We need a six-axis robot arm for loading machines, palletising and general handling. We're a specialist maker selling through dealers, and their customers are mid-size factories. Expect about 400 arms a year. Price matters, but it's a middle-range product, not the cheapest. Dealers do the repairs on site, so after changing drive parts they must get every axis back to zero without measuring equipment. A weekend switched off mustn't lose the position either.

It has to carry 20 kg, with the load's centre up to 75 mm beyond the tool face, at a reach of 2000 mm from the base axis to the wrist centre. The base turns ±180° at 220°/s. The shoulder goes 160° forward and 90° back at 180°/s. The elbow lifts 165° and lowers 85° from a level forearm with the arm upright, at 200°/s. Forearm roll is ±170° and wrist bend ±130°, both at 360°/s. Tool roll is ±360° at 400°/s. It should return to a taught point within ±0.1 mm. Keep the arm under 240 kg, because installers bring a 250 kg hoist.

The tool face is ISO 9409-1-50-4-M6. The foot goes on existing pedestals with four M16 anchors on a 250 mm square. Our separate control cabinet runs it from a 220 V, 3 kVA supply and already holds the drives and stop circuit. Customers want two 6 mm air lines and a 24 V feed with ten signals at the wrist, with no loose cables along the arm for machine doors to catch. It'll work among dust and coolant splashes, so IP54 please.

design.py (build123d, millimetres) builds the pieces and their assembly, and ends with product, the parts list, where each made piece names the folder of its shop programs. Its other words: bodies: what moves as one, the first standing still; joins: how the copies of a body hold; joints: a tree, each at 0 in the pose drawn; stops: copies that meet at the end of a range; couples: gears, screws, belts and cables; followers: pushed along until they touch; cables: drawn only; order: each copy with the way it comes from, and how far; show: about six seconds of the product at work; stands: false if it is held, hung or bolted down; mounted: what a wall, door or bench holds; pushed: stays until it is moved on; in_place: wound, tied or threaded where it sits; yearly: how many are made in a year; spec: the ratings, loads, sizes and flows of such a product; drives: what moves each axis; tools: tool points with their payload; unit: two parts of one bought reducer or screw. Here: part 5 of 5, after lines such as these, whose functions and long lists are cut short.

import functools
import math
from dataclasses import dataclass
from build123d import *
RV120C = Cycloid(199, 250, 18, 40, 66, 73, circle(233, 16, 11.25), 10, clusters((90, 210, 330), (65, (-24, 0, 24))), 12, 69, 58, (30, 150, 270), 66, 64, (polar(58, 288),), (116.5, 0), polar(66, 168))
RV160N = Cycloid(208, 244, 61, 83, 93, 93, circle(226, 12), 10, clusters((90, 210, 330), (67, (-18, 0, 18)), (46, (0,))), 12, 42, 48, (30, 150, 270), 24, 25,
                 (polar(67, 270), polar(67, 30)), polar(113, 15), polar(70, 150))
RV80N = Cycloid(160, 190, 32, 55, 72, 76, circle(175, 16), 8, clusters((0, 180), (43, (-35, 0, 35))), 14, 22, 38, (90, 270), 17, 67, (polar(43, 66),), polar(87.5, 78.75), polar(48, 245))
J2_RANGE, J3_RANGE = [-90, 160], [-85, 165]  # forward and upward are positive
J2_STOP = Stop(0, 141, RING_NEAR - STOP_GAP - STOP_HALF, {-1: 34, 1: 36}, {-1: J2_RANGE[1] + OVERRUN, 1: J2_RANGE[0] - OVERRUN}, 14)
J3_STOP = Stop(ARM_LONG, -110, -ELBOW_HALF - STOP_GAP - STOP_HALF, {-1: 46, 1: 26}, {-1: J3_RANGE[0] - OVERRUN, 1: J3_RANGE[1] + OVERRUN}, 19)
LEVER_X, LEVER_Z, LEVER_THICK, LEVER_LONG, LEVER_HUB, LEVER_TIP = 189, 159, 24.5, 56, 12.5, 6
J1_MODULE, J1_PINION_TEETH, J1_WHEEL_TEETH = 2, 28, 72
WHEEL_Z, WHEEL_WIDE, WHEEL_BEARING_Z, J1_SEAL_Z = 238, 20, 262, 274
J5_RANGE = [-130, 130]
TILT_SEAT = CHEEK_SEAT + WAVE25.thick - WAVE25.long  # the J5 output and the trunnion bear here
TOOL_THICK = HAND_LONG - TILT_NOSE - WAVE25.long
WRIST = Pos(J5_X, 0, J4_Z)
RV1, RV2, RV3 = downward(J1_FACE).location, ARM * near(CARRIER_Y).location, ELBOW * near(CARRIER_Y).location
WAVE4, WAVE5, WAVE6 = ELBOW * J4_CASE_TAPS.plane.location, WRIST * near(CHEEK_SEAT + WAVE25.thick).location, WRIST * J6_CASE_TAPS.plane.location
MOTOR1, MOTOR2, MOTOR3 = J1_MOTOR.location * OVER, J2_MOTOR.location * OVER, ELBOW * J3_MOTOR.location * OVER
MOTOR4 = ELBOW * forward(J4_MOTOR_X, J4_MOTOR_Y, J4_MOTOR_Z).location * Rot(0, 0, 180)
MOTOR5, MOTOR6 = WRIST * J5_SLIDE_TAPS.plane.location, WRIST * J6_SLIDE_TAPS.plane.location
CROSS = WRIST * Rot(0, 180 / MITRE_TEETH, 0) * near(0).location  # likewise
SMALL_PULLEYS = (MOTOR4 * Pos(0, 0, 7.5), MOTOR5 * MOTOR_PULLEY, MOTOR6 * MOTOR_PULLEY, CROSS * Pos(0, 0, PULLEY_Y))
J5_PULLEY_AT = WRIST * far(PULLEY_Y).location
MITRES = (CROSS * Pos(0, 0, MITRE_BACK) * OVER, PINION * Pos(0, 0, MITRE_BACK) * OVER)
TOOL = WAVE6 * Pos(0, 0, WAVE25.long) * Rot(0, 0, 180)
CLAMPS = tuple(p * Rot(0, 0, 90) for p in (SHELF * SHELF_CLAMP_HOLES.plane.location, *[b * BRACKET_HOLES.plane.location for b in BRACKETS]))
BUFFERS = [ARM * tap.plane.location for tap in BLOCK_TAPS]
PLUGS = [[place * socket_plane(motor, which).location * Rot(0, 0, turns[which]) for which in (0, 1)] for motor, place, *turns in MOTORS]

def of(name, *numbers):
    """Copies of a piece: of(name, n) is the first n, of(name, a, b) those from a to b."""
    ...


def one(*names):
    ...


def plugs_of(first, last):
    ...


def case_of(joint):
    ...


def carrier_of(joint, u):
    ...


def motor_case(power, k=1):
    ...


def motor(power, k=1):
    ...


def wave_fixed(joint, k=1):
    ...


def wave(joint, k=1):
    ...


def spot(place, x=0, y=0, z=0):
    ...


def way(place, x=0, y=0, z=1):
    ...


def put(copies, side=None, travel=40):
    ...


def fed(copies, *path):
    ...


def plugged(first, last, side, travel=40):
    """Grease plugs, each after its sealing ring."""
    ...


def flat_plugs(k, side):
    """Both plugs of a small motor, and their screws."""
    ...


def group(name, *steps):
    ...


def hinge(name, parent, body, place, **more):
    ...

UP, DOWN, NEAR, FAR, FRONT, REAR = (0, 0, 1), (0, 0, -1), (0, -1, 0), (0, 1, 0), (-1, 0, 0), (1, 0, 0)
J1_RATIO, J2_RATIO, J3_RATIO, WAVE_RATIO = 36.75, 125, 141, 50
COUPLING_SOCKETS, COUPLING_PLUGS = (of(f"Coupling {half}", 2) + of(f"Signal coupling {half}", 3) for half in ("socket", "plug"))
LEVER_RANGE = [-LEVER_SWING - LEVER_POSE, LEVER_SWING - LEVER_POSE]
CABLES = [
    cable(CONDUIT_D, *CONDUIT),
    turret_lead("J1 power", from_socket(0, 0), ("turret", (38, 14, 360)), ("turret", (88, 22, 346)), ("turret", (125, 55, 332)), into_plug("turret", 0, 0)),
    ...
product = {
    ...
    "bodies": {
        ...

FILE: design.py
        "J1 rotor": one("Rotor 2 kW", "J1 pinion", "Pinion set screw"),
        "J2 rotor": one("Rotor 3 kW", "J2 input gear", "Input gear set screw"),
        "lower arm": one("Lower arm") + carrier_of("J2", RV160N) + carrier_of("J3", RV80N) + of("J2 carrier screw", 12) + of("J3 carrier screw", 6) + plugs_of(2, 4)
        + of("Conduit bracket", 2) + of("Bracket screw", 4) + of("Conduit clamp", 2, 3) + of("Clamp screw", 3, 6) + of("Clamp nut", 3, 6) + of("J2 carrier washer", 12) + of("J3 carrier washer", 6) + of("Port O ring", 2, 4)
        + of("Conduit sleeve", 2) + of("Dowel", 4, 5) + of("Buffer", 4) + one("Earth lock washer-3", "Earth lug-2", "Earth screw-3"),
        "elbow": one("Elbow housing", "J3 O ring", "J3 motor O ring", "Conduit flange", "Conduit lock ring", "Elbow harness seal", "Elbow cover", "Nose bearing outer", "J4 belt", "J4 motor bracket") + case_of("J3") + motor_case("1500 W") + motor_case("400 W") + wave_fixed("J4")
        + of("J3 case screw", 16) + of("J3 motor screw", 4) + of("Conduit flange screw", 6) + of("Elbow cover screw", 7) + one("Lead gland", "Gland nut") + of("J4 case screw", 12) + of("J4 bracket screw", 2)
        + of("Small motor screw", 4) + one("J3 power plug", "Encoder plug-3", "Small power plug", "Small encoder plug", "Dowel-6", "Small dowel", "Small clip", "Clip screw-3", "Coupling bracket")
        + of("Plug screw", 4) + of("Guide dowel", 2) + plugs_of(5, 5) + plugs_of(7, 7) + of("Coupling bracket screw", 2) + COUPLING_SOCKETS + COUPLING_PLUGS + of("Air union", 2) + of("Union nut", 2),
        "J3 rotor": one("Rotor 1500 W", "J3 input gear", "Input gear set screw-2"),
        "J4 input": one("J4 wave generator", "J4 pulley") + of("J4 pulley screw", 4),
        "J4 rotor": one("Rotor 400 W", "Small pulley", "Pulley set screw"),
        "forearm": one("Forearm tube", "Wrist housing", "J4 circular spline", "J4 guard tube", "J5 belt", "J6 belt", "Bearing cap", "Trunnion bearing outer", "Service plate", "Tool socket") + of("Wrist cover", 2)
        + wave_fixed("Wrist") + motor_case("400 W", 2) + motor_case("200 W") + of("J4 output screw", 8) + of("J4 tube screw", 3) + of("Neck screw", 8) + of("Wrist cover screw", 18) + of("Motor slide", 2)
        + of("Slide screw", 8) + of("Small motor screw", 5, 12) + of("J5 case screw", 12) + of("Bearing cap screw", 6) + of("Service plate screw", 4) + of("Tool socket screw", 4) + of("Air fitting", 3, 4)
        + of("Small power plug", 2, 3) + of("Small encoder plug", 2, 3) + of("Plug screw", 5, 12) + of("Small dowel", 2, 4) + one("Nose bearing inner", "Small clip-2", "Clip screw-4"),
        "J5 input": one("Wrist wave generator", "J5 pulley", "Pulley set screw-5"),
        "J5 rotor": one("Rotor 400 W-2", "Small pulley-2", "Pulley set screw-2"),
        "J6 rotor": one("Rotor 200 W", "Small pulley-3", "Pulley set screw-3"),
        "hand": one("Tilting body", "Wrist circular spline", "Trunnion", "Trunnion bearing inner", "Pinion bearing outer") + wave_fixed("Wrist", 2) + of("Through screw", 7) + of("J6 case screw", 12)
        + one("Gear bearing outer", "Cross bearing outer", "Cross shaft seal", "Thrust sleeve", "J6 O ring") + of("Hand O ring", 2) + of("Small dowel", 5, 6) + plugs_of(8, 9),
        "cross shaft": one("Cross shaft", "Cross shaft shim", "Mitre gear", "Mitre set screw", "Gear key", "Pulley key", "Small pulley-4", "Pulley set screw-4", "Gear bearing inner", "Cross bearing inner"),
        "J6 input": one("Wrist wave generator-2", "Pinion shaft", "Pinion shim", "Pinion bearing inner", "Mitre gear-2", "Mitre set screw-2", "Gear key-2"),
        "flange": one("Tool flange", "Wrist circular spline-2", "Small dowel-7") + of("Tool flange screw", 8),
    },
    "joins": [[*one(a, b), "press"] for a, b in (
        ("Wheel bearing inner", "Centre wheel"), ("Wheel bearing outer", "Turret"), ("J1 tube seal", "Turret"), ("Nose bearing inner", "Forearm tube"), ("Trunnion bearing inner", "Trunnion"),
        ("Cross bearing inner", "Cross shaft"), ("Gear bearing inner", "Cross shaft"), ("Cross bearing outer", "Trunnion"), ("Gear bearing outer", "Trunnion"),
        ("Pinion bearing inner", "Pinion shaft"), ("Pinion bearing outer", "Tilting body"), ("J1 harness seal", "Turret"), ("Elbow harness seal", "Elbow housing"),
        ("J1 liner", "J1 guard tube"), ("Cross shaft seal", "Trunnion"), *[(pin, "Elbow housing") for pin in of("Guide dowel", 2)],
        *zip(of("Dowel", 6), ("Base", "Turret", "Turret", "Lower arm", "Lower arm", "Elbow housing")),
        *zip(of("Small dowel", 7), ("Elbow housing", "Forearm tube", "Forearm tube", "Wrist housing", "Tilting body", "Tilting body", "Tool flange")))]
    + [[*pair, "clamp"] for pair in zip(of("Conduit sleeve", 2), of("Conduit clamp", 2, 3))]
    + [[socket, other, "snap"] for socket, plug in zip(COUPLING_SOCKETS, COUPLING_PLUGS) for other in ("Coupling bracket-1", plug)]
    + [[module, socket, "snap"] for socket, modules in (("Power socket-1", of("Power module", 4)), ("Panel socket-1", of("Signal module", 3))) for module in modules],

    # J1 meets its lever, and J2 and J3 their buffers, just past both ends of their ranges. J4 to J6 end at the controller's limits.
    "joints": [
        hinge("J1", "base", "turret", RV1, axis=UP, range=[-180, 180]),
        hinge("J2", "turret", "lower arm", RV2, range=J2_RANGE),
        hinge("J3", "lower arm", "elbow", RV3, axis=FAR, range=J3_RANGE),
        hinge("J4", "elbow", "forearm", WAVE4, range=[-170, 170]),
        hinge("J5", "forearm", "hand", WRIST, axis=FAR, range=J5_RANGE),
        hinge("J6", "hand", "flange", WAVE6, range=[-360, 360]),
        hinge("stop lever", "base", "stop lever", Pos(LEVER_X, 0, LEVER_Z), range=LEVER_RANGE),
        hinge("centre gear", "turret", "centre gear", Pos(0, 0, WHEEL_Z)),
        hinge("J1 motor", "turret", "J1 rotor", MOTOR1, axis=UP),
        hinge("J2 motor", "turret", "J2 rotor", MOTOR2),
        hinge("J3 motor", "elbow", "J3 rotor", MOTOR3),
        hinge("J4 input", "elbow", "J4 input", WAVE4),
        hinge("J4 motor", "elbow", "J4 rotor", MOTOR4),
        hinge("J5 input", "forearm", "J5 input", WAVE5, axis=FAR),
        hinge("J5 motor", "forearm", "J5 rotor", MOTOR5),
        hinge("J6 input", "hand", "J6 input", WAVE6),
        hinge("cross shaft", "hand", "cross shaft", CROSS * Pos(0, 0, TILT_SEAT)),
        hinge("J6 motor", "forearm", "J6 rotor", MOTOR6),
    ],
    "stops": [{"joint": "stop lever", "at": at, "between": one("Stop lever", "Base")} for at in LEVER_RANGE]
    + [{"joint": joint, "at": stop.turn[side], "between": one(pad, link)} for joint, stop, link, pads in (("J2", J2_STOP, "Turret", of("Buffer", 2)), ("J3", J3_STOP, "Elbow housing", of("Buffer", 3, 4)))
       for side, pad in zip((-1, 1), pads)],
    "followers": [{"joint": "stop lever", "between": one("Stop lever", "Stop pin"), "pushed": True}],
    "couples": [
        {"follows": "centre gear", "drive": "J1", "ratio": J1_RATIO, "between": one("J1 input gear", "J1 reducer carrier"), "unit": True},
        {"follows": "J1 motor", "drive": "centre gear", "ratio": -J1_WHEEL_TEETH / J1_PINION_TEETH, "between": one("J1 pinion", "Centre wheel")},
        {"follows": "J2 motor", "drive": "J2", "ratio": J2_RATIO, "between": one("J2 input gear", "J2 crankshaft"), "unit": True},
        {"follows": "J3 motor", "drive": "J3", "ratio": J3_RATIO, "between": one("J3 input gear", "J3 crankshaft"), "unit": True},
        {"follows": "J4 input", "drive": "J4", "ratio": WAVE_RATIO + 1, "between": one("J4 wave generator", "J4 circular spline"), "unit": True},
        {"follows": "J4 motor", "drive": "J4 input", "between": one("Small pulley", "J4 pulley"), "belt": "J4 belt-1"},
        {"follows": "J5 input", "drive": "J5", "ratio": WAVE_RATIO + 1, "between": one("Wrist wave generator", "Wrist circular spline"), "unit": True},
        {"follows": "J5 motor", "drive": "J5 input", "between": one("Small pulley-2", "J5 pulley"), "belt": "J5 belt-1"},
        {"follows": "J6 input", "drive": "J6", "ratio": WAVE_RATIO + 1, "between": one("Wrist wave generator-2", "Wrist circular spline-2"), "unit": True},
        {"follows": "cross shaft", "drive": "J6 input", "ratio": -1, "between": one("Mitre gear", "Mitre gear-2")},
        {"follows": "J6 motor", "drive": "cross shaft", "between": one("Small pulley-3", "Small pulley-4"), "belt": "J6 belt-1"},  # it also turns with J5, one to one
    ],
    # Rated: motor torque x ratio x efficiency (0.85 to 0.9 cycloidal, 0.7 strain wave), or the reducer's rating if that is less. Peak: what the reducer allows, within three times that.
    "drives": [
        {"joint": "J1", "by": one("Stator 2 kW", "Rotor 2 kW"), "rated": 800, "peak": 2200, "speed": 220, "brake": True},
        {"joint": "J2", "by": one("Stator 3 kW", "Rotor 3 kW"), "rated": 1500, "peak": 2700, "speed": 180, "brake": True},
        {"joint": "J3", "by": one("Stator 1500 W", "Rotor 1500 W"), "rated": 570, "peak": 1200, "speed": 200, "brake": True},
        {"joint": "J4", "by": one("Stator 400 W", "Rotor 400 W"), "rated": 68, "peak": 200, "speed": 360, "brake": True},
        {"joint": "J5", "by": one("Stator 400 W-2", "Rotor 400 W-2"), "rated": 51, "peak": 127, "speed": 360, "brake": True},
        {"joint": "J6", "by": one("Stator 200 W", "Rotor 200 W"), "rated": 22, "peak": 66, "speed": 400, "brake": True, "with": "J5"},
    ],
    "tools": [{"on": "Tool flange-1", "at": spot(TOOL, z=TOOL_THICK), "payload_kg": 20}],
    # Power socket: 220 V three-phase from drivers 1 to 6. The harness is made up as robots' inner harnesses are, from ETFE cores of thin wall (2.5 mm2 is 2.4 across,
    #   1 mm2 1.6, 0.5 mm2 1.2, 0.25 mm2 1.0); each motor's U, V, W, earth and brake pair lie under a braided screen and a thin sleeve.
    #   J1 and J2: 4 x 2.5 + 2 x 0.5 mm2 in 8 mm, 16 A rated and 30 A peak; 40 A poles and plugs. J3: 4 x 1 + 2 x 0.25 mm2 in 6 mm, 8.2 A and 18 A; 40 A poles, 28 A plug.
    #   J4 to J6: 4 x 0.5 + 2 x 0.25 mm2 in 5 mm, 2.8 A and 8.4 A at most; 10 A poles, 9 A couplings, 5 A plugs. The bundle is 21.3 across in the conduit's bore of 23.
    # Poles: the three 40 A modules take the phases of J1 to J3. The module of 17 takes the nine phases of J4 to J6, six brake feeds, and on two poles the brakes' common return.
    # Brakes: 24 V, 4 A in all, each fed from the brake output of its driver. They close without current.
    # Earth: the bar is screwed to bare metal on the connector plate. On it end the power socket's earth, a wire to the base, a wire to the lower arm, and the six motors' earth cores
    #   and screens, which are drawn within their leads, simplified. Turret, elbow and wrist are earthed through their motors. The site's earth wire has a screw of its own on the base.
    # Signal socket: 5 V, 1 A and one RS-485 pair to each of the six encoders (4 mm), from the encoder input of its driver; each motor's thermal protector is read by its encoder
    #   and reported on that pair. 24 V, 3 A and ten signals to the tool socket (5 mm).
    # Back-up: 3.6 V, under 1 mA, from the battery board (a fuse and a diode for each cell) by its lead to the back of the signal socket, and from there on a pair in each encoder cable.
    #   The cells are changed one at a time under their lid, and no plug is pulled.
    # The stop buttons on cabinet and pendant open the contactor ahead of the drivers and the brakes' 24 V. The arm has no fan.
    # Air: two 6 mm tubes, 7 bar, from the inlets on the base to the outlets on the wrist.
    "cables": CABLES,
    # The wrist covers, the elbow cover and the service plate close on silicone sealant, which also closes the connector plate's threads from inside; it is not drawn
    # The main harness is made up and tested on a board, with its plugs, its modules, and its conduit in the flange. It goes in from the elbow downward: the modules pass the arm, the turret's
    # window and J1 one by one and are snapped into their frames; the J3 plugs and the couplings pass the elbow's way. Seals, collar and lock ring are split, and go on afterwards.
    # To change the J4 belt, the couplings are parted and the belt is slipped over their plugs. The wrist is built and run as a unit, and comes off with its covers open.
    # The mitre gears' chamber takes 40 cm3 of the wrist reducers' grease.
    "order": [
        put("Base"), put("Dowel", UP),
        group("J1 reducer", put(case_of("J1") + carrier_of("J1", RV120C) + one("J1 input gear")), put("J1 O ring", UP, 60), put("Centre wheel", UP), put(of("Centre wheel screw", 6), UP),
              put(one("Wheel bearing inner", "Wheel bearing outer"), UP)),
        group("turret", put("Turret"), put("Dowel-2", DOWN), put("Dowel-3", NEAR, 70), put("J1 tube seal", DOWN, 120), put("@J1 reducer", DOWN, 120), put(of("J1 case screw", 16), DOWN, 60),
              put("Stop pin", DOWN, 110), put("Stop pin screw", FAR)),
        put(one("Deck O ring", "Port O ring"), UP), put("@turret", UP, 100), put(of("J1 carrier screw", 9), DOWN, 180),
        put("Guard tube O ring", DOWN, 140), put("J1 guard tube", DOWN, 310), put(of("J1 tube screw", 3), DOWN, 150), *plugged(6, 6, FAR), put("Earth lock washer", UP), put("Earth screw", UP),
        put("J1 liner", UP, 200), put("J1 harness seal", UP), put("Earth lock washer-2", DOWN, 140), put("Earth lug", DOWN, 140), put("Earth screw-2", DOWN, 150),
        put("Large clip", REAR, 150), put("Clip screw", REAR, 150), put("Stop lever", UP), put("Lever screw", UP, 60),
        group("turret clip", put("Clip bracket"), put("Large clip-2", REAR), put("Clip screw-2", REAR)), put("@turret clip", UP, 40), put(of("Clip bracket screw", 2), UP, 150),
        group("J1 motor", put(motor("2 kW")), put("J1 pinion", DOWN, 60), put("Pinion set screw", FAR)),
        put("Large motor O ring", UP, 300), put("@J1 motor", UP, 350), put(of("Large motor screw", 4), UP, 300), *plugged(1, 1, UP, 300),
        group("J2 reducer", put(case_of("J2") + carrier_of("J2", RV160N)), put("J2 O ring", FAR)),
        put("@J2 reducer", NEAR, 130), put(of("J2 case screw", 12), NEAR, 110),
        group("J2 motor", put(motor("3 kW")), put("J2 input gear", NEAR, 70), put("Input gear set screw", way(MOTOR2, 0, -1, 0))),
        put("Large motor O ring-2", FAR, 240), put("@J2 motor", FAR, 300), put(of("Large motor screw", 5, 8), FAR, 240),
        *[put(name, way(PLUGS[k][which])) for k in (0, 1) for which, name in enumerate((f"J{k + 1} power plug", f"Encoder plug-{k + 1}"))],
        put("Conduit shelf", NEAR, 100), put(of("Shelf screw", 2), UP, 16),
        group("lower arm", put("Lower arm"), put(of("Port O ring", 2, 4), FAR), put(of("Dowel", 4, 5), FAR), *[put(f"Buffer-{k}", way(place)) for k, place in enumerate(BUFFERS, 1)]),
        put("@lower arm", NEAR, 100), put(of("J2 carrier washer", 12), NEAR, 160), put(of("J2 carrier screw", 12), NEAR, 200), *plugged(2, 3, NEAR, 160),
        put("Earth lock washer-3", NEAR, 160), put("Earth lug-2", NEAR, 160), put("Earth screw-3", NEAR, 160),
        group("J3 reducer", put(case_of("J3") + carrier_of("J3", RV80N)), put("J3 O ring", FAR)),
        group("J3 motor", put(motor("1500 W")), put("J3 input gear", NEAR, 70), put("Input gear set screw-2", way(MOTOR3, 0, -1, 0))),
        group("J4 reducer", put(wave("J4")), put("J4 pulley", REAR), put(of("J4 pulley screw", 4), REAR), put("J4 guard tube", FRONT, 110), put(of("J4 tube screw", 3), FRONT)),
        group("J4 motor", put(motor("400 W")), put("J4 motor bracket", FRONT), put(of("Small motor screw", 4), REAR, 130), put("Small pulley", FRONT), put("Pulley set screw", way(SMALL_PULLEYS[0], 0, 1, 0)),
              *flat_plugs(1, NEAR)),
        group("couplings", put("Coupling bracket"), put(COUPLING_SOCKETS, FRONT), put(of("Air union", 2), FRONT), put(of("Union nut", 2), REAR)),
        group("conduit flange", put("Conduit flange"), put("Conduit lock ring", FAR)),
        group("elbow", put("Elbow housing"), put("Dowel-6", NEAR), put("Small dowel", FRONT, 100), put(of("Guide dowel", 2), FAR), *plugged(5, 5, DOWN), *plugged(7, 7, DOWN),
              put("@J3 reducer", NEAR, 80), put(of("J3 case screw", 16), NEAR, 80),
              put("J3 motor O ring", FAR, 110), put("@J3 motor", FAR, 180), put(of("J3 motor screw", 4), FAR, 210), put(one("J3 power plug", "Encoder plug-3"), REAR),
              put("@J4 reducer", FRONT, 130), put(of("J4 case screw", 12), FRONT, 100), put("Elbow harness seal", FAR, 170), fed(["@couplings"], (0, 60, 0), (-15, 0, 0), (0, 120, 0)),
              put(of("Coupling bracket screw", 2), FAR, 180), fed(COUPLING_PLUGS, (19, 0, 0), (0, 50, 0), (-15, 0, 0), (0, 120, 0)), put("Small clip", FAR, 150), put("Clip screw-3", FAR, 150),
              put("@J4 motor", FAR, 120), {"put": ["J4 belt-1"], "in_place": "wound"}, put(of("J4 bracket screw", 2), FAR), put("@conduit flange", NEAR), put(of("Conduit flange screw", 6), NEAR)),
        put("@elbow", FAR, 100), put(of("J3 carrier washer", 6), NEAR, 160), put(of("J3 carrier screw", 6), NEAR, 200), *plugged(4, 4, NEAR, 160),
        group("forearm tube", put("Forearm tube"), put(one("Nose bearing inner", "Nose bearing outer"), REAR, 50), put("Small dowel-2", REAR), put("Small dowel-3", FRONT)),
        put("@forearm tube", FRONT, 60), put(of("J4 output screw", 8), FRONT, 400),
        group("J6 pinion", put("Pinion shaft"), put(one("Pinion bearing inner", "Pinion bearing outer"), REAR, 50), put("Pinion shim", REAR), put("Gear key-2", FAR), put("Mitre gear-2", REAR), put("Mitre set screw-2", way(MITRES[1], 0, 1, 0))),
        group("tool flange", put("Tool flange"), put("Small dowel-7", REAR)),
        group("hand", put("Tilting body"), *plugged(8, 9, DOWN), put("@J6 pinion", FRONT, 90), put("Thrust sleeve", FRONT, 50), put(one("J6 O ring", "Small dowel-6"), FRONT), put(wave("Wrist", 2), FRONT),
              put(of("J6 case screw", 12), FRONT, 50), put("@tool flange", FRONT), put(of("Tool flange screw", 8), FRONT)),
        group("cross shaft", put("Cross shaft"), put(one("Gear bearing inner", "Gear bearing outer"), NEAR, 70)),
        group("trunnion", put("Trunnion"), put("Cross shaft seal", FAR), put("@cross shaft", FAR, 80), put(one("Cross bearing inner", "Cross bearing outer"), NEAR),
              put("Cross shaft shim", FAR), put("Gear key", way(CROSS, 1, 0, 0), 60), put("Mitre gear", FAR), put("Mitre set screw", way(MITRES[0], 0, 1, 0), 60)),
        group("J5 motor", put(motor("400 W", 2)), put("Motor slide", FAR), put(of("Small motor screw", 5, 8), NEAR, 130), put("Small pulley-2", FAR), put("Pulley set screw-2", way(SMALL_PULLEYS[1], 0, 1, 0), 60),
              *flat_plugs(2, REAR)),
        group("J6 motor", put(motor("200 W")), put("Motor slide-2", NEAR), put(of("Small motor screw", 9, 12), FAR, 130), put("Small pulley-3", NEAR), put("Pulley set screw-3", way(SMALL_PULLEYS[2], 0, 1, 0), 60),
              *flat_plugs(3, REAR)),
        group("service plate", put("Service plate"), put("Tool socket", UP), put(of("Tool socket screw", 4), UP), put(of("Air fitting", 3, 4), UP)),
        group("wrist", put("Wrist housing"), put("Small clip-2", NEAR, 100), put("Clip screw-4", NEAR, 100),
              put("@hand", FRONT, 130), put(one("Hand O ring", "Small dowel-4", "Small dowel-5"), FAR, 60), put("Hand O ring-2", NEAR, 60),
              put(wave("Wrist"), FAR, 60), put(of("J5 case screw", 12), FAR), put("@trunnion", NEAR, 80), put(of("Through screw", 7), NEAR, 140),
              put(one("Trunnion bearing inner", "Trunnion bearing outer"), NEAR, 50), put("Bearing cap", NEAR, 50), put(of("Bearing cap screw", 6), NEAR),
              put("J5 pulley", FAR), put("Pulley set screw-5", way(J5_PULLEY_AT, 0, 1, 0), 80), put("Pulley key", way(CROSS, 1, 0, 0)), put("Small pulley-4", NEAR), put("Pulley set screw-4", way(SMALL_PULLEYS[3], 0, 1, 0), 80),
              put("@J5 motor", FAR, 150), put("@J6 motor", NEAR, 130), {"put": one("J5 belt", "J6 belt"), "in_place": "wound"}, put(of("Slide screw", 4), FAR), put(of("Slide screw", 5, 8), NEAR),
              put("@service plate", UP), put(of("Service plate screw", 4), UP)),
        put("@wrist", FRONT), fed(of("Neck screw", 4), (-62, 0, 0), (0, 110, 0)), fed(of("Neck screw", 5, 8), (-62, 0, 0), (0, -110, 0)),
        *[step for k in (1, 2) for step in (
            group(f"bracket {k}", put(f"Conduit bracket-{k}"), *[put(copies, way(CLAMPS[k])) for copies in (f"Conduit sleeve-{k}", f"Conduit clamp-{k + 1}", of("Clamp screw", 2 * k + 1, 2 * k + 2))],
                  put(of("Clamp nut", 2 * k + 1, 2 * k + 2), way(CLAMPS[k], z=-1))),
            put(f"@bracket {k}", NEAR, 130))],
        put(of("Bracket screw", 4), NEAR, 130), put("Swivel collar", UP), put("Conduit clamp", UP), put(of("Clamp screw", 2), UP, 16), put(of("Clamp nut", 2), DOWN),
        put("Wrist cover", NEAR), put(of("Wrist cover screw", 9), NEAR), put("Wrist cover-2", FAR), put(of("Wrist cover screw", 10, 18), FAR),
        group("elbow cover", put("Elbow cover"), put("Lead gland", FAR), put("Gland nut", NEAR)),
        put("@elbow cover", FAR), put(of("Elbow cover screw", 7), FAR), put(of("Air fitting", 2), UP),
        group("connector plate", put("Connector plate"), put(of("Board spacer", 4), FRONT), put("Battery board", FRONT), put(of("Board screw", 4), FRONT),
              put("Lid gasket", REAR), put("Battery lid", REAR), put(of("Lid screw", 4), REAR), put("Earth bar", FRONT), put(of("Earth lock washer", 4, 5), FRONT), put(of("Earth screw", 4, 5), FRONT),
              put(one("Power socket gasket", "Socket gasket"), REAR),
              group("power socket", put("Power socket"), *[put(module, FRONT) for module in of("Power module", 4)]), put("@power socket", REAR),
              group("signal socket", put("Panel socket"), *[put(module, FRONT) for module in of("Signal module", 3)]), put("@signal socket", REAR), put(of("Panel socket screw", 8), REAR)),
        put("Box gasket", REAR), put("@connector plate", REAR, 60), put(of("Connector plate screw", 6), REAR), put("Bottom gasket", DOWN), put("Bottom plate", DOWN), put(of("Bottom plate screw", 6), DOWN),
    ],
    "show": [
        {"move": {"J1": -70, "J2": 40, "J3": -5, "J5": -45}, "seconds": 1.3},
        {"move": {"J2": 58, "J3": 2, "J5": -34, "J6": 90}, "seconds": 0.7},
        {"move": {"J2": 5, "J3": 15, "J5": -100}, "seconds": 0.8},
        {"move": {"J1": 115, "J2": 20, "J3": 35, "J4": 90, "J5": 50, "J6": -270}, "seconds": 1.8},
        {"move": {"J1": 0, "J2": 0, "J3": 0, "J4": 0, "J5": 0, "J6": 0}, "seconds": 1.4},
    ],
    "stands": False,
    "mounted": ["Base-1"],
    # Volts and watts are those of the cabinet's supply; each plug on the arm feeds one motor only.
    "spec": {"grams": 218000, "ip": 54, "volts": 220, "watts": 3000, "mates": [["Tool flange-1", "PCD 50"], ["Base-1", "holes 250"]]},
}
